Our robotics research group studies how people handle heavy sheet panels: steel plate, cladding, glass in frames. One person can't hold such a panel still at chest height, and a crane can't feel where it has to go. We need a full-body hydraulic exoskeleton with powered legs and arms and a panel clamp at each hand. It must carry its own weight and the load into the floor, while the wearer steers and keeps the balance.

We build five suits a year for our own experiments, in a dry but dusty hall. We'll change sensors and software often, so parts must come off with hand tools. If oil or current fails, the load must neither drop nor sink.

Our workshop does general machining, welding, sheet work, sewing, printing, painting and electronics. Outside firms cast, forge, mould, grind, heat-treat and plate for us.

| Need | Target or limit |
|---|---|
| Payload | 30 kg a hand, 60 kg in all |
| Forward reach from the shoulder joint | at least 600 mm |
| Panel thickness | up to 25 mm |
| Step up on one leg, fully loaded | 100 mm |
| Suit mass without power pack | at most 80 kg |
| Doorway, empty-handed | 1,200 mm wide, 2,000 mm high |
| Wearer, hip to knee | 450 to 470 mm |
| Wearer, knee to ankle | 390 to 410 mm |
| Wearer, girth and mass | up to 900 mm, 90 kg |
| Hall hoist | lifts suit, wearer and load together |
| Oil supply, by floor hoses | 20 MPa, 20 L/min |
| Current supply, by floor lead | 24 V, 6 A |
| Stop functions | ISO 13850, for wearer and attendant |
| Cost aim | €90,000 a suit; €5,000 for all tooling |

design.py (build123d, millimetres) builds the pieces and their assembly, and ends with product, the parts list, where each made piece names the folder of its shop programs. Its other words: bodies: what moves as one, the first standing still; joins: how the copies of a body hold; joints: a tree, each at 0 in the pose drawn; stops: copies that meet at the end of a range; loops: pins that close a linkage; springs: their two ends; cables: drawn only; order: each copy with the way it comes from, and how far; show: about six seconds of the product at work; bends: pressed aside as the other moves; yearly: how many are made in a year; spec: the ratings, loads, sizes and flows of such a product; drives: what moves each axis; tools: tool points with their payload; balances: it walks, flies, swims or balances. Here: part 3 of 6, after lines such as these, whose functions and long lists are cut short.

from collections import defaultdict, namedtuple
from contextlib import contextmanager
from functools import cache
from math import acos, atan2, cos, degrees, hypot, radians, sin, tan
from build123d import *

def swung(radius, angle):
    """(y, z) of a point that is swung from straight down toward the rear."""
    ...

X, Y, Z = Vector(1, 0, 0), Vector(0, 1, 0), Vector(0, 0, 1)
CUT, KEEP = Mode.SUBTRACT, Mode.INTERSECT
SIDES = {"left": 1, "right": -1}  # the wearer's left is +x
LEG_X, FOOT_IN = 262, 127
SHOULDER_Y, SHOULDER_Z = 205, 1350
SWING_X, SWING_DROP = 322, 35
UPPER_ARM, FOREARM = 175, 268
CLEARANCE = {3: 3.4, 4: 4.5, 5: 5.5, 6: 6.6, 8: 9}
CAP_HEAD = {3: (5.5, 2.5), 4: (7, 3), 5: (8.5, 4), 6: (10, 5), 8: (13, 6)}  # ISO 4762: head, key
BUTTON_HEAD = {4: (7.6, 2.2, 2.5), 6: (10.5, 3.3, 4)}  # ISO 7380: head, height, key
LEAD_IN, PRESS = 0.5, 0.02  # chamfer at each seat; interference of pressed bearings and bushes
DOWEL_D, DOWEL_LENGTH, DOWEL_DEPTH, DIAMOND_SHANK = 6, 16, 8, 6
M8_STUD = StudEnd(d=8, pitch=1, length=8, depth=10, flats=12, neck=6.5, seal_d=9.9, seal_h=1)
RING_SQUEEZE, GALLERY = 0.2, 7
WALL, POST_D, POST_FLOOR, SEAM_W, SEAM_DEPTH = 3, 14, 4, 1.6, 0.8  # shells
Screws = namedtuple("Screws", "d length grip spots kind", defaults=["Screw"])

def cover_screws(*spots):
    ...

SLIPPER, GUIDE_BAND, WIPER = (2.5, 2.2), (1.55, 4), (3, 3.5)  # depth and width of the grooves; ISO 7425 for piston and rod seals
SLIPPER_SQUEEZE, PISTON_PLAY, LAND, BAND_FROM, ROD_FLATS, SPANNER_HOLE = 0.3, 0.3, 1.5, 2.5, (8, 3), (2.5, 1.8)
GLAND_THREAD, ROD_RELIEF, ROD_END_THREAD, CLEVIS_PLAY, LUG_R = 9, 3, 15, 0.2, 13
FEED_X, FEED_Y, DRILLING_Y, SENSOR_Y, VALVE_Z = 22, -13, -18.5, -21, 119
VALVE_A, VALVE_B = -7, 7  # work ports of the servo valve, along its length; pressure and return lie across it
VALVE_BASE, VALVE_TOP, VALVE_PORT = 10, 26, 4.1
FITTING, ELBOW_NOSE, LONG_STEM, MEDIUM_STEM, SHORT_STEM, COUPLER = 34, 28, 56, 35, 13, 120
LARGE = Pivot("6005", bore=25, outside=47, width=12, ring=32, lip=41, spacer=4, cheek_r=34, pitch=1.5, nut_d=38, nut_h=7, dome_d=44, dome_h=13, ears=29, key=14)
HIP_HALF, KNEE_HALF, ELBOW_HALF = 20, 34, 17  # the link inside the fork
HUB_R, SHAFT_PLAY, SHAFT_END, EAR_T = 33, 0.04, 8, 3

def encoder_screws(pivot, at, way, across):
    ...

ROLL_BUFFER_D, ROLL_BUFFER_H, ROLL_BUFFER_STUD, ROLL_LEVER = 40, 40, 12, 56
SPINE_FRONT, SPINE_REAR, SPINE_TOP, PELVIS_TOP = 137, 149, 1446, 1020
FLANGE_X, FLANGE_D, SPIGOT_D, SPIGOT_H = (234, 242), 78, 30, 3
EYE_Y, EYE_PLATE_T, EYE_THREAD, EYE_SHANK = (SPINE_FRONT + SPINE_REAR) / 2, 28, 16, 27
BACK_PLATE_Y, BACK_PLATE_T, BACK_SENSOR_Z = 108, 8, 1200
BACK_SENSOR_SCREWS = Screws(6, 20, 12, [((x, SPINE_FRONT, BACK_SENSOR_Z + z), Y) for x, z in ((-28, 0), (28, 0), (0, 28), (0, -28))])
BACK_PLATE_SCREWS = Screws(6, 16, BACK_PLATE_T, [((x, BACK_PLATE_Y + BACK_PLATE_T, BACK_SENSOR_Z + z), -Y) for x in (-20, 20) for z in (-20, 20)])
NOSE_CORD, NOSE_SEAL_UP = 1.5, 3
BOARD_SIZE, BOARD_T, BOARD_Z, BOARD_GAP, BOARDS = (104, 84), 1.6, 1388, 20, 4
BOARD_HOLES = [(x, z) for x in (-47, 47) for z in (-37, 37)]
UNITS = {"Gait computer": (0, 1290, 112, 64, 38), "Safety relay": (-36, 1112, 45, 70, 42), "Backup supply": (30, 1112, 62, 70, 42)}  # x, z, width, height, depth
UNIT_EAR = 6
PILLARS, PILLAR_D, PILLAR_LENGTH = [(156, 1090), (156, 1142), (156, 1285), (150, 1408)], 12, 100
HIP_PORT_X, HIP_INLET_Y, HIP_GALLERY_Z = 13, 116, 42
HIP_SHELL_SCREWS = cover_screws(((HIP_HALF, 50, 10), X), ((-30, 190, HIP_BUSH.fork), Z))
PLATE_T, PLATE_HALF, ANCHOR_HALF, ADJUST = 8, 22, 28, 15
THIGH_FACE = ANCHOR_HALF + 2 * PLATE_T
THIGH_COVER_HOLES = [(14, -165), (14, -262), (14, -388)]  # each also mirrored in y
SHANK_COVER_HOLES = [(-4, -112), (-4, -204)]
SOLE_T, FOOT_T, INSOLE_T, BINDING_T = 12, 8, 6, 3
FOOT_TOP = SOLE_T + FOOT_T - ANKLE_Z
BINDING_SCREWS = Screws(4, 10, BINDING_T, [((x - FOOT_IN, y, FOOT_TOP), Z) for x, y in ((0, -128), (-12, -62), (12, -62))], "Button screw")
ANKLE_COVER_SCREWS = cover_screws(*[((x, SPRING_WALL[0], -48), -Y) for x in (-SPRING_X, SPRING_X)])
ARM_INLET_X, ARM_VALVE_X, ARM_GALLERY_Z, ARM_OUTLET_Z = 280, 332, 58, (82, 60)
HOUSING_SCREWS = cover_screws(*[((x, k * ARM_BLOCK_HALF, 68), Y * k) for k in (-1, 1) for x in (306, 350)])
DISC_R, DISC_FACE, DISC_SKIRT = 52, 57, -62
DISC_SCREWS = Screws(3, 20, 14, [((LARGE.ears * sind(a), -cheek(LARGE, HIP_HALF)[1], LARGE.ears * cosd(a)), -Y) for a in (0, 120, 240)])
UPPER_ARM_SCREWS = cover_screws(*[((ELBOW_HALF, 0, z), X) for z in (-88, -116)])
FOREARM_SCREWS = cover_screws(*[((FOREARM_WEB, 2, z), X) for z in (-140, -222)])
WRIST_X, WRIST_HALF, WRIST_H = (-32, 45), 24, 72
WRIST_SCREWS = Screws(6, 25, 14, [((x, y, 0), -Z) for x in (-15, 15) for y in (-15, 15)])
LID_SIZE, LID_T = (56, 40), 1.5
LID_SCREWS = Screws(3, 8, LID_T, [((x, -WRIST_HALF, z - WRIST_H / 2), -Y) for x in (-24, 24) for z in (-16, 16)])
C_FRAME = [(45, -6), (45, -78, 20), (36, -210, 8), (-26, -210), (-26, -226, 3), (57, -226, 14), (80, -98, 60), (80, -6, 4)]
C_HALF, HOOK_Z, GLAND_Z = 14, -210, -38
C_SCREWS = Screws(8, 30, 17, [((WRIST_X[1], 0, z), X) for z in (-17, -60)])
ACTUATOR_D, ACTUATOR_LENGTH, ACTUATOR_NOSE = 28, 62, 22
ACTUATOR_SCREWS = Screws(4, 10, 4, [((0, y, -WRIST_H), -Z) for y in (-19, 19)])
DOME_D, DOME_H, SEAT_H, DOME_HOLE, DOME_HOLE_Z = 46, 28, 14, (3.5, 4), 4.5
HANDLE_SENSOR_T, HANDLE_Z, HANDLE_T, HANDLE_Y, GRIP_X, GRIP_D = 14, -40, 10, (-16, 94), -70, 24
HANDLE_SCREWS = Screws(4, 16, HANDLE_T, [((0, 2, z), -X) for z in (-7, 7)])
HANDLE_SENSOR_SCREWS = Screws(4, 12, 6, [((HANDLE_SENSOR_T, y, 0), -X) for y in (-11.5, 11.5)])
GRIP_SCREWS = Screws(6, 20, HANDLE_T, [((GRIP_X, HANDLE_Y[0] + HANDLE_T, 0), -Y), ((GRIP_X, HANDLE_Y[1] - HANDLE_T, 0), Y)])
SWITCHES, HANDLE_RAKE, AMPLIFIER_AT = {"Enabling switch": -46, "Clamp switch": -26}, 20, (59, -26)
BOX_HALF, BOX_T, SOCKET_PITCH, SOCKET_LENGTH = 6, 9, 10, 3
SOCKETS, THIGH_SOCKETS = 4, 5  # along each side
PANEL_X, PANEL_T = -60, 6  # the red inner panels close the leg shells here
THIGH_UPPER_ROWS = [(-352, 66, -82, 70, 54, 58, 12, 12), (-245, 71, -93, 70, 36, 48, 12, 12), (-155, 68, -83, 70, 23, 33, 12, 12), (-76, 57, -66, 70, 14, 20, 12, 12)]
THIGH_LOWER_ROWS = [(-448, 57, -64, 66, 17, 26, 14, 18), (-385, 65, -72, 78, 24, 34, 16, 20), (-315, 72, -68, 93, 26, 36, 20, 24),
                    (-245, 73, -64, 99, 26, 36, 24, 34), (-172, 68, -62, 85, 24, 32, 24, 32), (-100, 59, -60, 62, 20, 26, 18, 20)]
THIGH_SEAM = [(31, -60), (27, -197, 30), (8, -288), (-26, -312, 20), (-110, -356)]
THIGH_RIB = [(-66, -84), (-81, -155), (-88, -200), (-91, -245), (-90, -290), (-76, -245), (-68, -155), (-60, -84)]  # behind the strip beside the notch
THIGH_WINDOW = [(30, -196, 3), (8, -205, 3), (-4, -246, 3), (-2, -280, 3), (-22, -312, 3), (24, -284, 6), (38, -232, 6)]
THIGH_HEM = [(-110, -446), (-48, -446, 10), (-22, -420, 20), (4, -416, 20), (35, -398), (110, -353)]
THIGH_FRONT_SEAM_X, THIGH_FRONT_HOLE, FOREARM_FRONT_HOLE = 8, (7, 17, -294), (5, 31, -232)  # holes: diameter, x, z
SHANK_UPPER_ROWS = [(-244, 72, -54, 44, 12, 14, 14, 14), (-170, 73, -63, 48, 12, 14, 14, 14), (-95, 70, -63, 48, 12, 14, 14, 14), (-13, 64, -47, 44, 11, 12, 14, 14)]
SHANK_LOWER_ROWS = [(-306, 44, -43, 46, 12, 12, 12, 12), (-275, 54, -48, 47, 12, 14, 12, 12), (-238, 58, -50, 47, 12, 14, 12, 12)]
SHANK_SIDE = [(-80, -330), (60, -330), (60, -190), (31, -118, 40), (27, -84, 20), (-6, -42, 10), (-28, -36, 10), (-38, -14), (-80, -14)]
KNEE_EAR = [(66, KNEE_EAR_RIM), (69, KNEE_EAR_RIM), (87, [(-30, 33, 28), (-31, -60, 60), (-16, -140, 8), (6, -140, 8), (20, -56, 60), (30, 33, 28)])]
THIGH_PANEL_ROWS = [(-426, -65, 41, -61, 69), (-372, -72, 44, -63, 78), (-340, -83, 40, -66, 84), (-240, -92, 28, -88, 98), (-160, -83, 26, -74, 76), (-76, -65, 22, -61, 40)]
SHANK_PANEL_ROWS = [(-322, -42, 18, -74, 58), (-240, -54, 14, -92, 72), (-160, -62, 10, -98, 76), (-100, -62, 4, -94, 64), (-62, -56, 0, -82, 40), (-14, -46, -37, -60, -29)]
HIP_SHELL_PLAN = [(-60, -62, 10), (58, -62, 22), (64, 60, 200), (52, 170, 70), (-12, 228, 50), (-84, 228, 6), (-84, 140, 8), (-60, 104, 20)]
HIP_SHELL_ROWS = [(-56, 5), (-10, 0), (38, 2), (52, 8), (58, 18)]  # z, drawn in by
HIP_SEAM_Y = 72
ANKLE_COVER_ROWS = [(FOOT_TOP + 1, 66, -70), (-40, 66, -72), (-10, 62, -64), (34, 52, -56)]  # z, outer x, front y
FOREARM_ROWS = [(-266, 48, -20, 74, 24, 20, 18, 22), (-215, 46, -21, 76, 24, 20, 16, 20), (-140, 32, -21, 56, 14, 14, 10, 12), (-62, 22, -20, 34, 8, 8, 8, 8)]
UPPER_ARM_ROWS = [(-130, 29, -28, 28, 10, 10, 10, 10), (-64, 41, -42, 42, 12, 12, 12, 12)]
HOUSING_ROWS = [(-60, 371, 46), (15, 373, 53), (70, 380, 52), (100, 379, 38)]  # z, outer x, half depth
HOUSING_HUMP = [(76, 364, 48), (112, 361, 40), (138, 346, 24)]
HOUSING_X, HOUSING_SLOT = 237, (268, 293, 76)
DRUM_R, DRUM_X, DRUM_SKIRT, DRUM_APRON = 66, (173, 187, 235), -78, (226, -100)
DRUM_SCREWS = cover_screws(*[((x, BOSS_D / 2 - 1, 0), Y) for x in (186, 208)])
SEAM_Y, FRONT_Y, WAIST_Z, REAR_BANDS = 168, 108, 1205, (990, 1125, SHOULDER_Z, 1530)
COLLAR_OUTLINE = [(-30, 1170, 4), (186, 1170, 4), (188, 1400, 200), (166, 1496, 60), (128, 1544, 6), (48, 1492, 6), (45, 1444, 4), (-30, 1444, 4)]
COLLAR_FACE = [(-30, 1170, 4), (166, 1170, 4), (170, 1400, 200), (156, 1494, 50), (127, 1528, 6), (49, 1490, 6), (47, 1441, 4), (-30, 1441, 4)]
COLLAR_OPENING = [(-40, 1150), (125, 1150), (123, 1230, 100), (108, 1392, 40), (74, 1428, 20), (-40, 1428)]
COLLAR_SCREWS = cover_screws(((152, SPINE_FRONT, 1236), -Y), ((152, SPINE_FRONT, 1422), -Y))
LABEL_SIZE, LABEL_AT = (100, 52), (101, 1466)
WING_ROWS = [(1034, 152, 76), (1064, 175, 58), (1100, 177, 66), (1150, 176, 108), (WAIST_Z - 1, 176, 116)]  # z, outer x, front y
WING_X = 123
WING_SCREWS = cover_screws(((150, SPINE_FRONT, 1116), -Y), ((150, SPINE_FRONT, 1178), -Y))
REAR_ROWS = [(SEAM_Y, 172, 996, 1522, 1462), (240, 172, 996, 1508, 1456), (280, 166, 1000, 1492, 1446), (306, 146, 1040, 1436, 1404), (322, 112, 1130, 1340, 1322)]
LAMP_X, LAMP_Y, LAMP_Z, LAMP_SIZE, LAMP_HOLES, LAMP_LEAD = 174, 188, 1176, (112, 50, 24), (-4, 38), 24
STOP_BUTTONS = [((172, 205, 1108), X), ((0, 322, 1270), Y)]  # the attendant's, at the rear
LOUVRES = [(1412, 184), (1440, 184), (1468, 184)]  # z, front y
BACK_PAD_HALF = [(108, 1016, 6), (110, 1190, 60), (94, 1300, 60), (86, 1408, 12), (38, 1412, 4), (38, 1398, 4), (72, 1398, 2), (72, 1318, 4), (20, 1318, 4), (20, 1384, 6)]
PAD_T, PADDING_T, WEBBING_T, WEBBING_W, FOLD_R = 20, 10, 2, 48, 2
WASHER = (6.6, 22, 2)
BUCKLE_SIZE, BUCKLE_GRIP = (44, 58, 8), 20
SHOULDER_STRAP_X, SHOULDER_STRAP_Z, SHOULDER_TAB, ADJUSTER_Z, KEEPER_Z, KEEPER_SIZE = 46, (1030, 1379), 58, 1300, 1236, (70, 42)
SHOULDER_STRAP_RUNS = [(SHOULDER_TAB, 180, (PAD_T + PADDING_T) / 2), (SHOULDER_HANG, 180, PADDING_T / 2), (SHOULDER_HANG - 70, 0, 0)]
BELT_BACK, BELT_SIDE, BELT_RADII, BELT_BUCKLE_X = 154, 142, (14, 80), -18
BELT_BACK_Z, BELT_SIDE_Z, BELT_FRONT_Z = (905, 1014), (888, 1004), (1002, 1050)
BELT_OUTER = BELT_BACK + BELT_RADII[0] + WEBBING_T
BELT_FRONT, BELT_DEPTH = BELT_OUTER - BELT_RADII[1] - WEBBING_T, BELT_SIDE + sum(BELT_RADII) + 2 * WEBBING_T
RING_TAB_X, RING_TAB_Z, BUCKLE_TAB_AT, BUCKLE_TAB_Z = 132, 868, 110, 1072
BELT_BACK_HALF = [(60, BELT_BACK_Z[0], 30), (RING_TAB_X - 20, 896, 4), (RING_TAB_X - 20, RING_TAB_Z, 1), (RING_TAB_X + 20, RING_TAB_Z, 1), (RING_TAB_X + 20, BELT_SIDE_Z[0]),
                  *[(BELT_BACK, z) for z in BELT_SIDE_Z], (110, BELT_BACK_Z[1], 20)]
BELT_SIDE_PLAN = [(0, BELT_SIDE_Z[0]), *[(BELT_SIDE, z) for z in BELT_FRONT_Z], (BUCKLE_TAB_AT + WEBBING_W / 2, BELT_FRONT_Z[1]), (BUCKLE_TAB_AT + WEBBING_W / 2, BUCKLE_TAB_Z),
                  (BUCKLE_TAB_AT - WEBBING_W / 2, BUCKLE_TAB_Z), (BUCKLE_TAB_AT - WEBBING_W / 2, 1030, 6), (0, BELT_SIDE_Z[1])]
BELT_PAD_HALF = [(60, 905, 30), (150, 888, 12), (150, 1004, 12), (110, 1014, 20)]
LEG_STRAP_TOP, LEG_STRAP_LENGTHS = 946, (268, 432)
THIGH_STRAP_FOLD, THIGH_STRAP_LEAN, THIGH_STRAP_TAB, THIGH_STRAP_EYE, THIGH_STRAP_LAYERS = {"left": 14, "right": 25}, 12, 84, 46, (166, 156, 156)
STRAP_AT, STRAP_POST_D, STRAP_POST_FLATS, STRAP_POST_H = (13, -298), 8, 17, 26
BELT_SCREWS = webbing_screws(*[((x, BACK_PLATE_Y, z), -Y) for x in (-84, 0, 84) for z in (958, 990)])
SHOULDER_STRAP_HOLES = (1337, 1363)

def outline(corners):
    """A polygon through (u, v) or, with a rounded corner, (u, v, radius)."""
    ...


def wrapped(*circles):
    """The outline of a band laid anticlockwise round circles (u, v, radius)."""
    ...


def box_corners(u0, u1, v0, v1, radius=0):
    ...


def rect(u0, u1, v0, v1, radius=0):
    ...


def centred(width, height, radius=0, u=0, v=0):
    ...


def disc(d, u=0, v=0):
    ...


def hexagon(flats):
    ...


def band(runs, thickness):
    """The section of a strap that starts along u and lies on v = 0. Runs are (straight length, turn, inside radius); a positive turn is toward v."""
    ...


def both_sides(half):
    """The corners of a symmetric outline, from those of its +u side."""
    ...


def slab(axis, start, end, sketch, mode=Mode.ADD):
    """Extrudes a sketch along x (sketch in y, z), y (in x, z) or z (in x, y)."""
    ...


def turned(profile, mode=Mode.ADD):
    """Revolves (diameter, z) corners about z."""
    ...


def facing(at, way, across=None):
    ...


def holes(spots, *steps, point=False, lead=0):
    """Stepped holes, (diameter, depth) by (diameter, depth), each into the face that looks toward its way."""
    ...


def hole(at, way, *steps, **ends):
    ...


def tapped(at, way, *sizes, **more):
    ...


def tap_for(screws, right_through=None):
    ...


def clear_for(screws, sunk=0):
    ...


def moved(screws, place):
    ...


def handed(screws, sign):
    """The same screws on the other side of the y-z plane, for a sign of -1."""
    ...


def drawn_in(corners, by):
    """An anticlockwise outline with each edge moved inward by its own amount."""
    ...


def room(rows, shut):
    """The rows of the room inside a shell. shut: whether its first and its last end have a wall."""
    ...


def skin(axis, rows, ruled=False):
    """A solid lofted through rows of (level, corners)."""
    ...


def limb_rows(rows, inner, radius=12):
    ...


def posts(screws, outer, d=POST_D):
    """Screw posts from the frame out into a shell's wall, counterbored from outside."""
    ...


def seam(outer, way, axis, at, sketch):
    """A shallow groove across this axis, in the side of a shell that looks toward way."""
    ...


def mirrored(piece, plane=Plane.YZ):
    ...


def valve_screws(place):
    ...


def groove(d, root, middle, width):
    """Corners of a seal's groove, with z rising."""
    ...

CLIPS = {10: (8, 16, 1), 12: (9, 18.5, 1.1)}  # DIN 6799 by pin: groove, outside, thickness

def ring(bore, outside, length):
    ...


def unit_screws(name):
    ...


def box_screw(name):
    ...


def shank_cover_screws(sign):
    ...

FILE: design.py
def make_wrist_block():
    with BuildPart() as part:
        slab("z", -WRIST_H, 0, rect(*WRIST_X, -WRIST_HALF, WRIST_HALF, 3))
        hole((0, 0, -WRIST_H), -Z, (ACTUATOR_D + 0.4, ACTUATOR_LENGTH + 3))
        slab("y", -WRIST_HALF, WRIST_HALF, disc(16, 0, -WRIST_H / 2), CUT)  # the lids cover the motor's terminals
        clear_for(WRIST_SCREWS, sunk=WRIST_H - WRIST_SCREWS.grip)
        for screws in (C_SCREWS, ACTUATOR_SCREWS, LID_SCREWS, moved(LID_SCREWS, Rot(0, 0, 180)), box_screw("wrist"), moved(handed(box_screw("wrist"), -1), Rot(0, 0, 180))):
            tap_for(screws)
        hole((WRIST_X[1], 0, GLAND_Z), X, (7, WRIST_X[1] - 10))
        for sign in SIDES.values():  # a pair of holes for each hand's rake
            tap_for(moved(HANDLE_SENSOR_SCREWS, Pos(WRIST_X[0] - HANDLE_SENSOR_T, 0, HANDLE_Z) * Rot(sign * HANDLE_RAKE, 0, 0)))
    return part.part


def make_wrist_lid():
    with BuildPart() as part:
        slab("y", -WRIST_HALF - LID_T, -WRIST_HALF, centred(*LID_SIZE, 3, 0, -WRIST_H / 2))
        clear_for(LID_SCREWS)
    return part.part


DOME_SCREW = Screws(8, 35, 22, [((0, 0, HOOK_Z + SEAT_H), -Z)])


def make_c_frame():
    with BuildPart() as part:
        slab("y", -C_HALF, C_HALF, outline(C_FRAME))
        for k in (-1, 1):
            slab("y", k * (C_HALF - 4), k * C_HALF, wrapped((61, -98, 9), (49, -190, 4.5)), CUT)
        clear_for(C_SCREWS, sunk=18)
        clear_for(DOME_SCREW, sunk=8)
        hole((C_FRAME[-1][0], 0, GLAND_Z), X, (12, 10), (10.5, 35))
    return part.part


def make_jaw_dome():
    with BuildPart() as part:
        turned([(0, 0), (DOME_D, 0), (DOME_D, DOME_H, DOME_D / 2 - 3), (0, DOME_H)])
        tapped((0, 0, 0), -Z, 8, 16)
        holes([(way * DOME_D / 2 + Z * DOME_HOLE_Z, way) for way in (X, Y, -X, -Y)], DOME_HOLE, point=True)  # for a hook spanner
    return part.part


def make_dome_seat():
    return ring(CLEARANCE[8], DOME_D, SEAT_H)


def make_handle_frame():
    front, rear = HANDLE_Y
    with BuildPart() as part:
        slab("z", -12, 12, rect(GRIP_X - 13, 0, front, rear, 3))
        slab("z", -12, 12, rect(GRIP_X - 30, -HANDLE_T, front + HANDLE_T, rear - HANDLE_T, 3.5), CUT)
        clear_for(HANDLE_SCREWS)
        clear_for(GRIP_SCREWS)
        holes([((x, front, 0), -Y) for x in SWITCHES.values()], (8, HANDLE_T))
    return part.part


def make_grip():
    length = HANDLE_Y[1] - HANDLE_Y[0] - 2 * HANDLE_T
    with BuildPart() as part:
        turned([(0, 0), (GRIP_D - 4, 0), (GRIP_D, 2), (GRIP_D, length - 2), (GRIP_D - 4, length), (0, length)])
        tap_for(GRIP_SCREWS._replace(spots=[((0, 0, 0), -Z), ((0, 0, length), Z)]))
    return part.part


OPEN, CAPPED = (False, False), (False, True)


def thigh_screws(sign, *holes):
    return cover_screws(*[((sign * THIGH_FACE, k * THIGH_COVER_HOLES[n][0], THIGH_COVER_HOLES[n][1]), X * sign) for n, k in holes])


UPPER_THIGH_SCREWS, LOWER_THIGH_SCREWS, THIGH_PANEL_SCREWS = thigh_screws(1, (0, 1), (1, -1)), thigh_screws(1, (2, -1), (2, 1)), thigh_screws(-1, (0, -1), (2, -1))
# The thigh shells' inner edges are screwed to the red panel
EDGE_X, EDGE_BOSS_D, EDGE_SPIGOT_D, EDGE_HOLE_D = PANEL_X + 2.5, 16, 11, 5  # wide holes take up the scatter of two long prints
UPPER_EDGE, LOWER_EDGE = [((EDGE_X, -64, -108), -X)], [((EDGE_X, y, z), -X) for y, z in ((50, -130), (74, -340), (-60, -410))]
THIGH_EDGE_SCREWS = cover_screws(*UPPER_EDGE, *LOWER_EDGE)


def edge_bosses(spots, outer):
    """Lugs from the front or rear wall, each with a socket for the panel's spigot and a hole for an insert."""
    for (x, y, z), way in spots:
        k, r = 1 if y > 0 else -1, EDGE_BOSS_D / 2
        wall = lambda z: k * (max(k * p.Y for p, _ in outer.find_intersection_points(Axis((x, 0, z), Y))) - WALL / 2)
        slab("x", PANEL_X + 0.5, x + 10, wrapped((y, z, r), (wall(z - k * 2 * r), z - k * 2 * r, 0), (wall(z + k * 2 * r), z + k * 2 * r, 0)))
        hole((PANEL_X, y, z), way, (EDGE_SPIGOT_D + 0.8, x - PANEL_X), (5, 13))


@cache
def make_left_upper_thigh_shell():
    rows = limb_rows(THIGH_UPPER_ROWS, PANEL_X - 15)
    with BuildPart() as part:
        add(outer := skin("z", rows))
        add(skin("z", room(rows, OPEN)), mode=CUT)
        slab("x", PANEL_X + 0.5, 90, outline([*THIGH_SEAM, (-110, -60)]), KEEP)
        slab("x", 40, 90, outline(THIGH_WINDOW), CUT)
        slab("y", -120, 0, outline([(-70, -352), (16, -326, 10), (80, -296), (80, -370), (-70, -370)]), CUT)
        slab("x", 16, 80, outline([(-90, -326), (-30, -299), (-30, -340)]), CUT)  # blunts that edge
        slab("y", -120, -30, rect(-41, 41, -223, -40, 6), CUT)  # notch for the hip's valve block
        slab("x", PANEL_X + 0.5, PANEL_X + 6, outline(THIGH_RIB))
        slab("y", -120, -60, disc(*THIGH_FRONT_HOLE), CUT)
        posts(UPPER_THIGH_SCREWS, outer)
        edge_bosses(UPPER_EDGE, outer)
    return part.part


@cache
def make_left_lower_thigh_shell():
    rows = limb_rows(THIGH_LOWER_ROWS, PANEL_X - 15)
    with BuildPart() as part:
        add(outer := skin("z", rows))
        add(skin("z", room(rows, OPEN)), mode=CUT)
        slab("x", PANEL_X + 0.5, 90, outline([*[(c[0] + 1.5, c[1] - 1.5, *c[2:]) for c in THIGH_SEAM], *THIGH_HEM, (110, -60)]), KEEP)
        slab("x", 40, 90, outline(THIGH_WINDOW), CUT)
        slab("y", 60, 120, rect(-80, 31, -314, -244, 6), CUT)  # window for the knee's valve
        seam(outer, -Y, "x", THIGH_FRONT_SEAM_X, rect(-100, 0, -447, -320))
        posts(LOWER_THIGH_SCREWS, outer)
        edge_bosses(LOWER_EDGE, outer)
    return part.part


@cache
def make_left_shank_shell():
    upper, lower = limb_rows(SHANK_UPPER_ROWS, PANEL_X - 15), limb_rows(SHANK_LOWER_ROWS, PANEL_X - 12)
    with BuildPart() as part:
        add(skin("z", upper))
        add(skin("z", lower))
        add(skin("z", room(upper, (True, False))), mode=CUT)
        add(skin("z", room(lower, OPEN)), mode=CUT)
        slab("x", PANEL_X + 0.5, 90, outline(SHANK_SIDE), KEEP)
        add(skin("x", KNEE_EAR, ruled=True))  # the ear guards the knee's encoder
        slab("x", 60, 90, disc(LARGE.dome_d), CUT)
        for y, z in SHANK_COVER_HOLES:
            slab("x", HIP_HALF, 71, disc(POST_D, y, z))
        clear_for(shank_cover_screws(1), sunk=70)
    return part.part


def red_panel(rows, side, screws, post=None, edge=None):
    sections = [(z, [(PANEL_X, front), (PANEL_X, bend), (x, y, 1.5), (x - PANEL_T, y, 1.5), (PANEL_X - PANEL_T, bend), (PANEL_X - PANEL_T, front)]) for z, front, bend, x, y in rows]
    with BuildPart() as part:
        add(skin("z", sections, ruled=True))
        slab("x", -120, 0, outline(side), KEEP)
        for (x, y, z), _ in screws.spots:
            slab("x", PANEL_X - 1, x, disc(POST_D, y, z))
        clear_for(screws, sunk=60)
        if post:
            slab("x", PANEL_X - PANEL_T, PANEL_X, disc(STRAP_POST_FLATS + 4, *post), CUT)
        if edge:
            for (x, y, z), _ in edge.spots:  # the rear ones stand on the wing
                slab("x", PANEL_X - (8.5 if y > 0 else 1), x, disc(EDGE_SPIGOT_D, y, z))
            clear_for(edge, sunk=20)
            holes([(at, -way) for at, way in edge.spots], (EDGE_HOLE_D, edge.grip))
    return part.part


@cache
def make_left_thigh_panel():
    return red_panel(THIGH_PANEL_ROWS, [*THIGH_HEM, (110, -77), (-110, -77)], THIGH_PANEL_SCREWS, (-STRAP_AT[0], STRAP_AT[1]), THIGH_EDGE_SCREWS)


@cache
def make_left_shank_panel():
    return red_panel(SHANK_PANEL_ROWS, [(-80, -312), (62, -322, 30), (90, -160, 30), (62, -62, 20), (-6, -48, 10), (-38, -15), (-80, -15)], shank_cover_screws(-1))


@cache
def make_left_ankle_cover():
    rows = [(z, [(PANEL_X, y, 30), (x, y, 34), (x, 44, 6), (PANEL_X, 44, 6)]) for z, x, y in ANKLE_COVER_ROWS]
    with BuildPart() as part:
        add(outer := skin("z", rows))
        add(skin("z", room(rows, OPEN)), mode=CUT)
        slab("x", -70, 80, outline([(-90, -80), (32, -80), (32, 32, 24), (-18, 32, 20), (-46, -12, 20), (-90, -14)]), KEEP)
        slab("x", -70, 0, rect(-90, 50, -16, 50), CUT)
        posts(ANKLE_COVER_SCREWS, outer)
    return part.part


@cache
def make_left_hip_shell():
    upright = (5, 6)  # the end by the pelvis and the face that carries the red pad
    rows = [(z, drawn_in(HIP_SHELL_PLAN, [0 if k in upright else by for k in range(len(HIP_SHELL_PLAN))])) for z, by in HIP_SHELL_ROWS]
    with BuildPart() as part:
        add(outer := skin("z", rows, ruled=True))
        add(skin("z", room(rows, CAPPED), ruled=True), mode=CUT)
        slab("x", -100, 80, outline([(-80, -24), (-34, -26, 10), (40, -48, 30), (170, -57), (170, -70), (-80, -70)]), CUT)
        slab("y", -80, -4, outline(both_sides([(39, -60), (39, 30, 4), (27, 36, 4), (27, 70)])), CUT)  # slot for crank, hoses and thigh
        slab("x", 40, 80, rect(-27, 27, -90, 29, 27), CUT)  # the encoder shows here
        slab("x", -100, -70, rect(146, 221, -70, 44, 4), CUT)
        slab("z", 40, 70, centred(2 * HIP_PORT_X + 20, 20, 9, 0, HIP_INLET_Y), CUT)
        slab("z", 40, 70, rect(-31, 31, -80, 44, 10), CUT)  # the hoses arch up here as the thigh rises
        crown = HIP_SHELL_ROWS[-1][0]
        slab("z", crown - SEAM_DEPTH, crown, centred(SEAM_W, 240, 0, 0, 120) + centred(160, SEAM_W, 0, 0, HIP_SEAM_Y), CUT)
        posts(HIP_SHELL_SCREWS, outer)
    return part.part


def make_hip_pad():
    with BuildPart() as part:
        slab("z", 0, 6, centred(36, 88, 12))
    return part.part


@cache
def make_shoulder_housing_a():
    """One half: they come off to front and rear, and the hoses stay on."""
    lower = [(z, box_corners(HOUSING_X, x, -half, half, 12)) for z, x, half in HOUSING_ROWS]
    hump = [(z, box_corners(HOUSING_X + 1, x, -half, half, 9)) for z, x, half in HOUSING_HUMP]
    x0, x1, floor = HOUSING_SLOT
    with BuildPart() as inside:
        add(skin("z", room(lower, CAPPED), ruled=True))
        add(skin("z", room(hump, CAPPED), ruled=True))
        slab("y", -60, 60, rect(x0 - WALL, x1 + WALL, floor - WALL, 150), CUT)
    with BuildPart() as part:
        add(outer := skin("z", lower, ruled=True))
        add(skin("z", hump, ruled=True))
        slab("y", -60, 60, rect(x0, x1, floor, 150, 3), CUT)
        add(inside.part, mode=CUT)
        r = DISC_R + 3
        slab("y", -60, 60, wrapped((SWING_X, -SWING_DROP, r), (SWING_X, -150, r), (SWING_X + 100, -SWING_DROP - 25, r)), CUT)  # room for the disc covers' swing
        slab("x", HOUSING_X - 1, HOUSING_X + 8, rect(-41, 41, -110, 41, 41), CUT)
        slab("x", 360, 400, wrapped(*[(0, z, 9) for z in ARM_OUTLET_Z]), CUT)
        slab("z", floor - 5, floor + 1, centred(18, 2 * FEED_X + 18, 8, ARM_INLET_X, 0), CUT)
        slab("y", -0.3, 60, rect(HOUSING_X - 1, 400, -70, 150), CUT)
        posts(HOUSING_SCREWS._replace(spots=HOUSING_SCREWS.spots[:2]), outer)
    return part.part


def make_shoulder_housing_b():
    return mirrored(make_shoulder_housing_a(), Plane.XZ)


@cache
def make_left_drum_cover():
    inner, step, outer = DRUM_X
    arch = lambda r, foot: outline([(-r, foot), (r, foot), (r, r, r), (-r, r, r)])
    with BuildPart() as part:
        slab("x", inner, outer, arch(DRUM_R, DRUM_SKIRT))
        fillet(part.faces().sort_by(Axis.X)[-1].edges().sort_by(Axis.Z)[1:], 5)
        slab("x", inner, outer - WALL, arch(DRUM_R - WALL, DRUM_SKIRT), CUT)
        slab("x", inner, outer, arch(FLANGE_D / 2 + 2, DRUM_SKIRT), CUT)
        slab("x", inner, step + 2, rect(-80, SEAM_Y - SHOULDER_Y + 2, -90, 80), CUT)
        slab("y", DRUM_R - WALL, DRUM_R, outline([(inner, DRUM_SKIRT), (inner, DRUM_APRON[1]), (*DRUM_APRON, 4), (DRUM_APRON[0], DRUM_SKIRT)]))
        for (x, y, z), _ in DRUM_SCREWS.spots:
            slab("y", y, DRUM_R - 1.5, disc(POST_D, x, z))
        clear_for(DRUM_SCREWS, sunk=40)
    return part.part


def make_disc_cover():
    shape = lambda r, foot: [(-r, foot, 8), (r, foot, 8), (r, r, r - 0.5), (-r, r, r - 0.5)]
    rows = [(-DISC_FACE, shape(DISC_R - 6, DISC_SKIRT + 4)), (10 - DISC_FACE, shape(DISC_R, DISC_SKIRT)), (-0.5, shape(DISC_R, DISC_SKIRT))]
    with BuildPart() as part:
        add(skin("y", rows, ruled=True))
        add(skin("y", room(rows, (True, False)), ruled=True), mode=CUT)
        slab("y", -HIP_HALF - 3, 1, rect(-60, 60, -22, 60), CUT)
        slab("y", -38, 1, rect(-28, 28, -70, -40), CUT)
        slab("y", -DISC_FACE, 1 - DISC_FACE, disc(44) - disc(39), CUT)
        for (x, y, z), _ in DISC_SCREWS.spots:
            slab("y", 2 - DISC_FACE, y - EAR_T - 1, disc(11, x, z))
            slab("y", 2 - DISC_FACE, y, disc(7.4, x, z))
        clear_for(DISC_SCREWS, sunk=10)
    return part.part


def make_upper_arm_shell():
    rows = limb_rows(UPPER_ARM_ROWS, -10, 8)
    with BuildPart() as part:
        add(outer := skin("z", rows))
        add(skin("z", room(rows, OPEN)), mode=CUT)
        slab("x", -20, 4, rect(-60, 60, -140, -50), CUT)
        posts(UPPER_ARM_SCREWS, outer)
    return part.part


@cache
def make_left_forearm_shell():
    rows = limb_rows(FOREARM_ROWS, -10, 7)
    with BuildPart() as part:
        add(outer := skin("z", rows))
        add(skin("z", room(rows, OPEN)), mode=CUT)
        slab("x", 6.5, 60, outline([(-40, -270), (90, -270), (90, -200), (46, -190, 20), (22, -160, 30), (19, -50), (-40, -50)]), KEEP)
        slab("y", -30, 0, rect(0, 22, -270, 25 - FOREARM), CUT)
        slab("y", -30, 0, disc(*FOREARM_FRONT_HOLE), CUT)
        posts(FOREARM_SCREWS, outer)
    return part.part


@cache
def make_left_collar_shell():
    rows = [(FRONT_Y, COLLAR_FACE), (FRONT_Y + 20, COLLAR_OUTLINE), (SEAM_Y - 0.5, COLLAR_OUTLINE)]
    with BuildPart() as part:
        add(outer := skin("y", rows, ruled=True))
        add(skin("y", room(rows, (True, False)), ruled=True), mode=CUT)
        slab("y", FRONT_Y - 1, SEAM_Y, rect(0.3, 200, WAIST_Z, 1560), KEEP)
        slab("y", FRONT_Y - 1, SEAM_Y, outline(COLLAR_OPENING), CUT)
        slab("y", 126, SEAM_Y, rect(-1, 50, 1420, 1470), CUT)  # room for the eye plate
        posts(COLLAR_SCREWS, outer)
    return part.part


def make_label_plate():
    with BuildPart() as part:
        slab("y", -1.5, 0, centred(*LABEL_SIZE, 1.5))
    return part.part


@cache
def make_left_waist_shell():
    rows = [(z, [(WING_X, y, 6), (x, y, 14), (x, SEAM_Y + 15, 4), (WING_X, SEAM_Y + 15, 4)]) for z, x, y in WING_ROWS]
    with BuildPart() as part:
        add(outer := skin("z", rows, ruled=True))
        add(skin("z", room(rows, (True, False)), ruled=True), mode=CUT)
        slab("y", SEAM_Y - 0.5, 200, rect(100, 200, 1000, 1220), CUT)
        slab("y", SPINE_FRONT - 8, 200, outline([(100, 1000), (140, 1028), (168, 1060), (168, 1220), (100, 1220)]), CUT)  # room for the spine
        posts(WING_SCREWS, outer)
    return part.part


def pillar_screws(*which):
    return cover_screws(*[((k * PILLARS[n][0], SPINE_REAR + PILLAR_LENGTH, PILLARS[n][1]), Y) for n in which for k in (-1, 1)])


REAR_SCREWS = pillar_screws(0), pillar_screws(1, 2), pillar_screws(3)
LAMP_SCREWS = Screws(4, 16, 8, [((LAMP_X, LAMP_Y + y, LAMP_Z), X) for y in LAMP_HOLES])


@cache
def rear_skin():
    """The outer body of the rear cover, and its shell."""
    rows = [(y, both_sides([(half - 68, foot, 20), (half, foot + 62, 20), (half, top - 100, 60), (half - 40, top, 14), (half / 4, valley, 8)])) for y, half, foot, top, valley in REAR_ROWS]
    with BuildPart() as part:
        add(outer := skin("y", rows, ruled=True))
        add(skin("y", room(rows, CAPPED), ruled=True), mode=CUT)
    return outer, part.part


def rear_band(k):
    """One of the three bands of the rear cover, with its posts."""
    outer, shell = rear_skin()
    add(shell)
    slab("z", REAR_BANDS[k] + 0.4, REAR_BANDS[k + 1] - 0.4, rect(-200, 200, 150, 340), KEEP)
    posts(REAR_SCREWS[k], outer)
    for (x, y, z), _ in REAR_SCREWS[k].spots * (k < 2):  # the screw wells run out sideways
        slab("y", y + 34, y + 70, rect(x, 1.1 * x, z - 3, z + 3), CUT)


def make_lower_rear_cover():
    with BuildPart() as part:
        rear_band(0)
        slab("z", 990, 1018, rect(-60, 60, 150, 284, 8), CUT)  # pelvis and floor lines
        for k in (-1, 1):
            slab("x", k * 100, k * 190, rect(150, 278, 1024, 1078, 10), CUT)  # leg hoses
        hole(*STOP_BUTTONS[0], (16.4, 6))
    return part.part


def make_middle_rear_cover():
    with BuildPart() as part:
        rear_band(1)
        slab("x", -190, 190, rect(130, SHOULDER_Y + 52, SHOULDER_Z - 34, SHOULDER_Z + 40, 14), CUT)  # shoulder bosses and arm looms
        for k in (-1, 1):
            slab("x", k * (LAMP_X - 8), k * LAMP_X, rect(SEAM_Y + 4, LAMP_Y + 50, LAMP_Z - 20, LAMP_Z + 20, 6))
            for at, way in handed(LAMP_SCREWS, k).spots:
                hole(at, way, (5, 12))  # heat-set inserts
            hole((k * LAMP_X, LAMP_Y + LAMP_LEAD, LAMP_Z), X * k, (6, 12))
        for z in range(1160, 1230, 14):  # vents
            slab("y", 310, 330, centred(120, 6, 2.5, 0, z), CUT)
        hole(*STOP_BUTTONS[1], (16.4, 6))
    return part.part


def make_upper_rear_cover():
    with BuildPart() as part:
        rear_band(2)
        slab("x", -190, 190, rect(130, SHOULDER_Y + 52, SHOULDER_Z - 40, SHOULDER_Z + 34, 14), CUT)
        slab("z", 1430, 1480, rect(-44, 44, 150, 262, 8), CUT)  # hose arches
        for z, y in LOUVRES:
            for k in (-1, 1):
                slab("x", k * 132, k * 190, outline([(y, z, 2), (y + 52, z - 10, 2), (y + 52, z - 4, 2), (y, z + 6, 2)]), CUT)
    return part.part


def make_right_upper_thigh_shell():
    return mirrored(make_left_upper_thigh_shell())


def make_right_lower_thigh_shell():
    return mirrored(make_left_lower_thigh_shell())


def make_right_shank_shell():
    return mirrored(make_left_shank_shell())


def make_right_thigh_panel():
    return mirrored(make_left_thigh_panel())


def make_right_shank_panel():
    return mirrored(make_left_shank_panel())


def make_right_ankle_cover():
    return mirrored(make_left_ankle_cover())


def make_right_hip_shell():
    return mirrored(make_left_hip_shell())


def make_right_drum_cover():
    return mirrored(make_left_drum_cover())


def make_right_forearm_shell():
    return mirrored(make_left_forearm_shell())


def make_right_collar_shell():
    return mirrored(make_left_collar_shell())


def make_right_waist_shell():
    return mirrored(make_left_waist_shell())


# ================================================================ harness
PADDING_REAR = BACK_PLATE_Y - PAD_T - WEBBING_T
STRAP_FRONT = PADDING_REAR - PADDING_T - WEBBING_T
BELT_PLACE = facing((0, BACK_PLATE_Y, 0), -Y, X)


def cut_flat(sketch, thickness):
    with BuildPart() as part:
        slab("y", -thickness, 0, sketch)
    return part.part


def cushion(half, screws, d):
    """Foam with a well for each screw head."""
    return cut_flat(outline(both_sides(half)) - [disc(d, x, z) for (x, _, z), _ in screws.spots], PAD_T)


def make_back_pad():
    return cushion(BACK_PAD_HALF, BACK_PLATE_SCREWS, 16)


def make_belt_pad():
    return cushion(BELT_PAD_HALF, BELT_SCREWS, WASHER[1])


def make_shoulder_pad():
    foot, top = SHOULDER_STRAP_Z
    return cut_flat(outline(both_sides([(30, foot, 8), (32, 1190, 60), (42, 1225, 30), (38, 1340, 60), (28, top, 10)])), PADDING_T)


def make_strap_keeper():
    return cut_flat(centred(*KEEPER_SIZE, 6), WEBBING_T)

def strap(runs, eyes):
    """Webbing that starts along x on z = 0, with holes at these distances from its start."""
    with BuildPart() as part:
        slab("y", -WEBBING_W / 2, WEBBING_W / 2, band(runs, WEBBING_T))
        holes([((x, 0, WEBBING_T), Z) for x in eyes], (CLEARANCE[6], WEBBING_T))
    return part.part


SHOULDER_STRAP_EYES = [z - SHOULDER_STRAP_Z[1] + SHOULDER_TAB for z in SHOULDER_STRAP_HOLES]
THIGH_STRAP_EYES = [THIGH_STRAP_TAB - THIGH_STRAP_EYE]


def make_shoulder_strap():
    return strap(SHOULDER_STRAP_RUNS, SHOULDER_STRAP_EYES)


def belt_runs(sign):
    """From the middle of the back round one side into the buckle."""
    return [(BELT_BACK, 90, BELT_RADII[0]), (BELT_SIDE, 90, BELT_RADII[1]), (BELT_FRONT - sign * BELT_BUCKLE_X - BUCKLE_SIZE[0] / 2 + BUCKLE_GRIP, 0, 0)]


def make_waist_belt():
    """Its back lies on z = 0, with y upward."""
    corner, (low, high) = BELT_RADII[0] + WEBBING_T, BELT_FRONT_Z
    side = [(z, corner + run, *radius) for run, z, *radius in BELT_SIDE_PLAN]
    with BuildPart() as part:
        for sign in SIDES.values():
            section = band(belt_runs(sign), WEBBING_T)
            slab("y", RING_TAB_Z, BUCKLE_TAB_Z, section if sign > 0 else section.mirror(Plane.YZ))
        slab("x", -BELT_OUTER, BELT_OUTER, outline([(BELT_SIDE_Z[0], 0), *side[:2], (low, BELT_DEPTH), (high, BELT_DEPTH), *side[3:], (BELT_SIDE_Z[1], 0)]), KEEP)
        slab("z", 0, WEBBING_T, rect(-BELT_BACK, BELT_BACK, *BELT_SIDE_Z), CUT)
        slab("z", 0, WEBBING_T, outline(both_sides(BELT_BACK_HALF)))
        clear_for(moved(BELT_SCREWS, BELT_PLACE.inverse()))
    return part.part


def make_short_leg_strap():
    return cut_flat(rect(-WEBBING_W / 2, WEBBING_W / 2, -LEG_STRAP_LENGTHS[0], 0, 1), WEBBING_T)


def make_long_leg_strap():
    return cut_flat(rect(-WEBBING_W / 2, WEBBING_W / 2, -LEG_STRAP_LENGTHS[1], 0, 1), WEBBING_T)


def thigh_strap_runs(side):
    return [(THIGH_STRAP_TAB, THIGH_STRAP_FOLD[side], 2 * FOLD_R), *zip(THIGH_STRAP_LAYERS, (180, -180, 0), 3 * [FOLD_R])]


def make_left_thigh_strap():
    return strap(thigh_strap_runs("left"), THIGH_STRAP_EYES)


def make_right_thigh_strap():
    return strap(thigh_strap_runs("right"), THIGH_STRAP_EYES)


# ================================================================ bought parts
def revolved(*profile):
    with BuildPart() as part:
        turned(profile)
    return part.part


def cap_screw(d, length):
    head, key = CAP_HEAD[d]
    with BuildPart() as part:
        turned([(0, -length), (d - 0.8, -length), (d, 0.4 - length), (d, 0), (head, 0), (head, d - 0.3), (head - 0.6, d), (0, d)])
        slab("z", d * 0.45, d, hexagon(key), CUT)
    return part.part


def button_screw(d, length):
    head, height, key = BUTTON_HEAD[d]
    with BuildPart() as part:
        turned([(0, -length), (d - 0.8, -length), (d, 0.4 - length), (d, 0), (head, 0), (head, height, 0.8 * height), (0, height)])
        slab("z", 0.4 * height, height, hexagon(key), CUT)
    return part.part


def screw_plug(d):
    with BuildPart() as part:
        slab("z", -d, 0, disc(d))
        slab("z", -d / 2, 0, hexagon(d / 2), CUT)
    return part.part


def dowel(length):
    # m6 in a reamed H7 hole, drawn at its nominal size
    return revolved((0, 0), (DOWEL_D - 1.2, 0), (DOWEL_D, 0.6), (DOWEL_D, length - 0.6), (DOWEL_D - 1.2, length), (0, length))


def diamond_pin():
    with BuildPart() as part:
        add(dowel(DOWEL_LENGTH))
        slab("z", 1, DIAMOND_SHANK, disc(DOWEL_D + PRESS))  # shank p6
        slab("z", DIAMOND_SHANK, DOWEL_LENGTH, disc(2 * DOWEL_D) - outline([(2.3, 0), (0, 4.2), (-2.3, 0), (0, -4.2)]), CUT)
    return part.part


def thin_nut(d, flats, height):
    with BuildPart() as part:
        slab("z", 0, height, hexagon(flats) - disc(d))
    return part.part


def lock_nut(pivot):
    with BuildPart() as part:
        turned([(pivot.bore, 0), (pivot.ring, 0), (pivot.nut_d, 1.5), (pivot.nut_d, pivot.nut_h), (pivot.bore, pivot.nut_h)])
        slab("z", 0, pivot.nut_h, Sketch([centred(4.5, 4.5, 0, *swung(pivot.nut_d / 2, a)) for a in range(0, 360, 90)]), CUT)
    return part.part


def e_clip(pin):
    root, outside, thickness = CLIPS[pin]
    with BuildPart() as part:
        slab("z", 0, thickness, disc(outside) - disc(root) - rect(0, outside, -0.42 * root, 0.42 * root))
    return part.part


def flanged_bush(bush):
    end = bush.flange_t - bush.length
    return revolved((bush.bore, end), (bush.outside, end), (bush.outside, 0), (bush.flange, 0), (bush.flange, bush.flange_t), (bush.bore, bush.flange_t))


def ball_profile(ram, outside):
    half = [(ram.pin, ram.gap), (ram.pin + 3, ram.gap), (ram.pin + 3, ram.tongue + 1), (ram.pin + 5, ram.tongue - LEAD_IN), (outside, ram.tongue - LEAD_IN)]
    return half + [(d, -z) for d, z in reversed(half)]


def rod_end(ram):
    """The pin lies along z, the shank along -y."""
    with BuildPart() as part:
        turned(ball_profile(ram, 2 * ram.eye_r - 2))
        slab("z", 1 - ram.tongue, ram.tongue - 1, rect(-ram.pin / 2, ram.pin / 2, -ram.eye_r - 4, -ram.pin))
        slab("y", -ram.end_h, -ram.eye_r, disc(ram.pin + 5))
        hole((0, -ram.end_h, 0), -Y, (ram.pin, ROD_END_THREAD + 3))
    return part.part


def encoder(pivot):
    with BuildPart() as part:
        slab("z", 0, EAR_T, wrapped((pivot.ears, 0, 4), (-pivot.ears, 0, 4)))
        slab("z", 0, EAR_T, disc(pivot.outside + 3))
        turned([(0, 0), (pivot.dome_d, 0), (pivot.dome_d, pivot.dome_h, 3), (8, pivot.dome_h), (8, pivot.dome_h - 1), (0, pivot.dome_h - 1)])
        hole((0, 0, 0), -Z, (pivot.dome_d - 4, SHAFT_END + 1))
        clear_for(encoder_screws(pivot, (0, 0, 0), Z, X))
    return part.part


def servo_valve():
    with BuildPart() as part:
        slab("z", 0, VALVE_BASE, centred(54, 50, 3))
        slab("z", VALVE_BASE, VALVE_TOP, centred(46, 32, 4))
        slab("z", VALVE_TOP - 3, VALVE_TOP, centred(20, 26, 3), CUT)
        clear_for(valve_screws(Location()))
        holes([((u, v, 0), -Z) for u, v in ((-FEED_X, 0), (FEED_X, 0), (0, VALVE_A), (0, VALVE_B))], (VALVE_PORT, 6))
    return part.part


def block(width, depth, height, radius=2):
    with BuildPart() as part:
        slab("z", 0, height, centred(width, depth, radius))
    return part.part


def pressure_sensor():
    """A banjo on an M5 stud, with its body and plug along +y."""
    with BuildPart() as part:
        turned([(0, -5), (5, -5), (5, 0), (10, 0), (10, 10.5), (0, 10.5)])
        slab("y", 0, 44, disc(8, 0, 5.5))
        slab("y", 44, 60, centred(11, 10, 2, 0, 5.5))
    return part.part


def stud_end(size):
    """Corners of an ISO 9974-2 stud end, up to the groove in its shoulder."""
    return [(size.d, -size.length), (size.d, -LEAD_IN), (size.neck, -LEAD_IN), (size.neck, size.seal_h), (size.d, size.seal_h)]


def sealing_hexagon(size, height):
    slab("z", 0, size.seal_h, hexagon(size.flats) - disc(size.seal_d))
    slab("z", size.seal_h, height, hexagon(size.flats))


def profile_ring(size):
    """It stands proud of the shoulder, and is squeezed on the port's face."""
    return revolved(*box_corners(size.neck, size.seal_d, -RING_SQUEEZE, size.seal_h))


def straight_fitting(size=M8_STUD, bore=4, length=FITTING):
    with BuildPart() as part:
        turned([(0, -size.length), *stud_end(size), (size.d, length / 2), (size.flats - 1, length / 2), (size.flats - 1, length), (0, length)])
        sealing_hexagon(size, length / 5)
        slab("z", length / 4, length / 4 + length / 5, hexagon(size.flats))
        hole((0, 0, length), Z, (bore, length + size.length))
    return part.part


def elbow_fitting(stem, size=M8_STUD):
    """The hose leaves along +x."""
    with BuildPart() as part:
        turned([(0, -size.length), *stud_end(size), (size.d, stem), (0, stem)])
        sealing_hexagon(size, 6)
        for z in range(18, stem - 10, 18):
            slab("z", z, z + 6, hexagon(size.flats))
        slab("y", -5, 5, rect(-5, 8, stem - 5, stem + 5, 3))
        slab("x", 6, ELBOW_NOSE, disc(11, 0, stem))
        hole((0, 0, -size.length), -Z, (4, stem + size.length + 2))
        hole((ELBOW_NOSE, 0, stem), X, (3.6, ELBOW_NOSE))
    return part.part


def screw_in_unit(size, d, length, radius, land=None):
    """Filter, accumulator or cartridge valve. The nose of a unit with two ports carries an O-ring, which seals in the land between them."""
    tip = [(0, -size.length)]
    if land:
        bore, start, end = land
        nose = bore - 0.1
        tip = [(0, -end), (nose, -end), *groove(nose, bore - 1.6 * NOSE_CORD, NOSE_SEAL_UP - end, NOSE_CORD + 0.5), (nose, -start), (bore - 1, -start), (bore - 1, -size.length)]
    with BuildPart() as part:
        turned([*tip, *stud_end(size), (size.d, 9), (d, 9, radius), (d, length, radius), (0, length)])
        sealing_hexagon(size, 8)
    return part.part


def nose_seal(land):
    return Solid.make_torus((land[0] - NOSE_CORD) / 2, NOSE_CORD / 2, Plane.XY.offset(NOSE_SEAL_UP - land[2]))


def sliding_seal(on, size, way):
    """Squeezed in its groove, which goes outward (1) from a rod or inward (-1) from a bore of this diameter."""
    depth, width = size
    return revolved(*box_corners(*sorted((on, on + way * 2 * (depth + SLIPPER_SQUEEZE))), 0.1 - width / 2, width / 2 - 0.1))


def guide_band(bore):
    depth, width = GUIDE_BAND
    with BuildPart() as part:
        slab("z", 0.1 - width / 2, width / 2 - 0.1, disc(bore - 0.06) - disc(bore - 2 * depth) - rect(0, bore, -1, 1))
    return part.part


def roll_buffer():
    with BuildPart() as part:
        turned([(0, 2), (ROLL_BUFFER_D, 2), (ROLL_BUFFER_D, ROLL_BUFFER_H + 0.3, 4), (0, ROLL_BUFFER_H + 0.3)])
    return part.part


def buckle():
    """A strap goes in at each end along x, under a sprung cam."""
    length, width, height = BUCKLE_SIZE
    under = (WEBBING_T - height) / 2
    with BuildPart() as part:
        slab("z", under, under + height, centred(length, width, 5))
        slab("z", 0, WEBBING_T, centred(length, WEBBING_W + 2), CUT)
        slab("z", WEBBING_T, under + height, centred(8, WEBBING_W + 2), CUT)
    return part.part


def cable_clamp(d):
    with BuildPart() as part:
        slab("y", -5, 5, rect(-5, 12, 0, 2) + disc(d + 5, 12, d / 2 + 2.5) - disc(d, 12, d / 2 + 2.5))
        hole((0, 0, 2), Z, (CLEARANCE[4], 2))
    return part.part


def eye_bolt():
    with BuildPart() as part:  # DIN 580 M16
        turned([(0, -EYE_SHANK), (EYE_THREAD, -EYE_SHANK), (EYE_THREAD, 0), (35, 0), (31, 11), (0, 11)])
        add(Solid.make_torus(24.5, 7, Plane((0, 0, 31.6), z_dir=Y)))
    return part.part


def back_sensor():
    with BuildPart() as part:
        slab("y", BACK_PLATE_Y + BACK_PLATE_T, SPINE_FRONT, disc(75, 0, BACK_SENSOR_Z))
        for screws in (BACK_SENSOR_SCREWS, BACK_PLATE_SCREWS):
            holes(screws.spots, (screws.d, 10))
    return part.part


def handle_sensor():
    with BuildPart() as part:
        slab("x", 0, HANDLE_SENSOR_T, disc(34))
        clear_for(HANDLE_SENSOR_SCREWS, sunk=HANDLE_SENSOR_T - HANDLE_SENSOR_SCREWS.grip)
        holes(HANDLE_SCREWS.spots, (HANDLE_SCREWS.d, 8))
    return part.part


def electronics_unit(name):
    x, z, width, height, depth = UNITS[name]
    with BuildPart() as part:
        slab("y", SPINE_REAR, SPINE_REAR + depth, centred(width, height, 3, x, z))
        slab("y", SPINE_REAR, SPINE_REAR + 3, centred(30, height + 4 * UNIT_EAR - 2, 3, x, z))
        clear_for(unit_screws(name))
    return part.part


def box_end(sockets):
    return sockets * SOCKET_PITCH + 8


def socket(k, sockets=SOCKETS):
    """Mouth of a junction box's socket: 0 at its end, 1 and up along one side, -1 and down along the other."""
    side = Y if k > 0 else -Y
    return facing(Vector(2 + abs(k) * SOCKET_PITCH, 0, BOX_T / 2) + side * (BOX_HALF + SOCKET_LENGTH), side) if k else facing((box_end(sockets) + SOCKET_LENGTH, 0, BOX_T / 2), X)


def junction_box(sockets):
    with BuildPart() as part:
        slab("z", 0, 3, rect(-5, box_end(sockets), -BOX_HALF, BOX_HALF, 2))
        slab("z", 0, BOX_T, rect(6, box_end(sockets), -BOX_HALF, BOX_HALF, 2))
        add([socket(k, sockets) * Pos(0, 0, -SOCKET_LENGTH) * Solid.make_cylinder(3.5, SOCKET_LENGTH) for k in range(-sockets, sockets + 1)])
        hole((0, 0, 3), Z, (CLEARANCE[4], 3))
    return part.part


def standoff(d, length):
    with BuildPart() as part:
        slab("z", 0, length, hexagon(CAP_HEAD[d][0]))
        slab("z", -2 * d, 0, disc(d))
        hole((0, 0, length), Z, (d, 9))
    return part.part


def strap_post():
    with BuildPart() as part:
        slab("z", 0, STRAP_POST_H, hexagon(STRAP_POST_FLATS))
        slab("z", 0.5 - PLATE_T, 0, disc(STRAP_POST_D))
        hole((0, 0, STRAP_POST_H), Z, (6, 12))
    return part.part


def make_servo_board():
    with BuildPart() as part:
        slab("z", 0, BOARD_T, centred(*BOARD_SIZE))
        holes([((x, y, BOARD_T), Z) for x, y in BOARD_HOLES], (3.2, BOARD_T))
    return part.part


def lamp():
    length, height, depth = LAMP_SIZE
    with BuildPart() as part:
        slab("x", 4, depth, centred(length, height, 10))
        slab("x", 0, 4, rect(-14, 48, -18, 18, 6))
        fillet(part.faces().sort_by(Axis.X)[-1].edges(), 4)
        slab("x", depth - 1, depth, centred(length - 16, height - 16, 4), CUT)  # the lens lies below the rim
        clear_for(moved(LAMP_SCREWS, Pos(-LAMP_X, -LAMP_Y, -LAMP_Z)), sunk=depth)
    return part.part


def actuator_case():
    with BuildPart() as part:
        slab("z", -WRIST_H, ACTUATOR_LENGTH - WRIST_H, disc(ACTUATOR_D))
        slab("z", -WRIST_H - ACTUATOR_SCREWS.grip, -WRIST_H, centred(18, 46, 3))
        slab("z", -WRIST_H - ACTUATOR_NOSE, -WRIST_H, centred(29, 29, 3))
        hole((0, 0, -WRIST_H - ACTUATOR_NOSE), -Z, (10.06, 62))
        clear_for(ACTUATOR_SCREWS)
    return part.part


def toe_binding():
    """A base and two wings that wrap over the boot, about the middle of the foot."""
    rows = [(y, [(-half, -10, 2), (half, -10, 2), (half - 3, top - 10, top / 2), (0, top, 40), (3 - half, top - 10, top / 2)]) for y, half, top in ((-144, 52, 34), (-95, 62, 52), (-42, 62, 66))]
    with BuildPart() as part:
        add(skin("y", rows))
        add(skin("y", room(rows, OPEN)), mode=CUT)
        slab("z", -20, 0, centred(200, 400), CUT)
        slab("z", 16, 80, outline(both_sides([(36, -132, 6), (22, -92, 20), (9, -74, 4), (9, -30)])), CUT)
        slab("z", 16, 80, Sketch([disc(7, k * 41, -102) for k in (-1, 1)]), CUT)
        slab("z", 0, BINDING_T, outline(both_sides([(51, -140), (60, -95), (60, -46)])))
        clear_for(moved(BINDING_SCREWS, Pos(FOOT_IN, 0, -FOOT_TOP)))
    return part.part


def instep_strap():
    arch = lambda by: [(-62.7 - by, 4), (62.7 + by, 4), (61 + by, 58 + by, 27 + by), (0, 67 + by, 40), (-61 - by, 58 + by, 27 + by)]
    with BuildPart() as part:
        slab("y", -62, -38, outline(arch(3)) - outline(arch(0)))
        slab("y", -64, -36, outline([(38, 65, 2), (63, 45, 2), (72, 54, 4), (46, 77, 4)]))  # ratchet buckle
    return part.part


def heel_strap():
    """A ladder strap round the heel; it lies in its own plane, which rises to the rear."""
    loop = lambda half, end: outline([(-half, 0), (half, 0), (half - 14, end, half - 20), (14 - half, end, half - 20)])
    with BuildPart() as part:
        slab("z", -8, 8, loop(61, 150) - loop(58, 147))
        slab("y", 100, 160, Sketch([disc(5, x, 0) for x in range(-30, 31, 12)]), CUT)
        slab("x", -70, 70, Sketch([disc(5, y, 0) for y in range(48, 109, 12)]), CUT)
    return part.part


def wire_ring(corners, bar, wire=4):
    """A welded ring with a cross bar, lying on the plane y = 0."""
    path = (Pos(0, -wire / 2, 0) * (Plane.XZ * outline(corners))).outer_wire()
    with BuildPart() as part:
        sweep(Plane(path @ 0, z_dir=path % 0) * centred(wire, wire, 1.4), path)
        slab("y", 1 - wire, 0, centred(2 * corners[1][0], wire, 0, 0, bar))
    return part.part


def webbing_loop(half):
    with BuildPart() as part:
        slab("x", -half, half, outline([(0, -3), (0, 8), (-1, 8), (-1, 3), (-5, 3, 1), (-5, -3, 1)]) - rect(-4, -1, -2, 2))
    return part.part
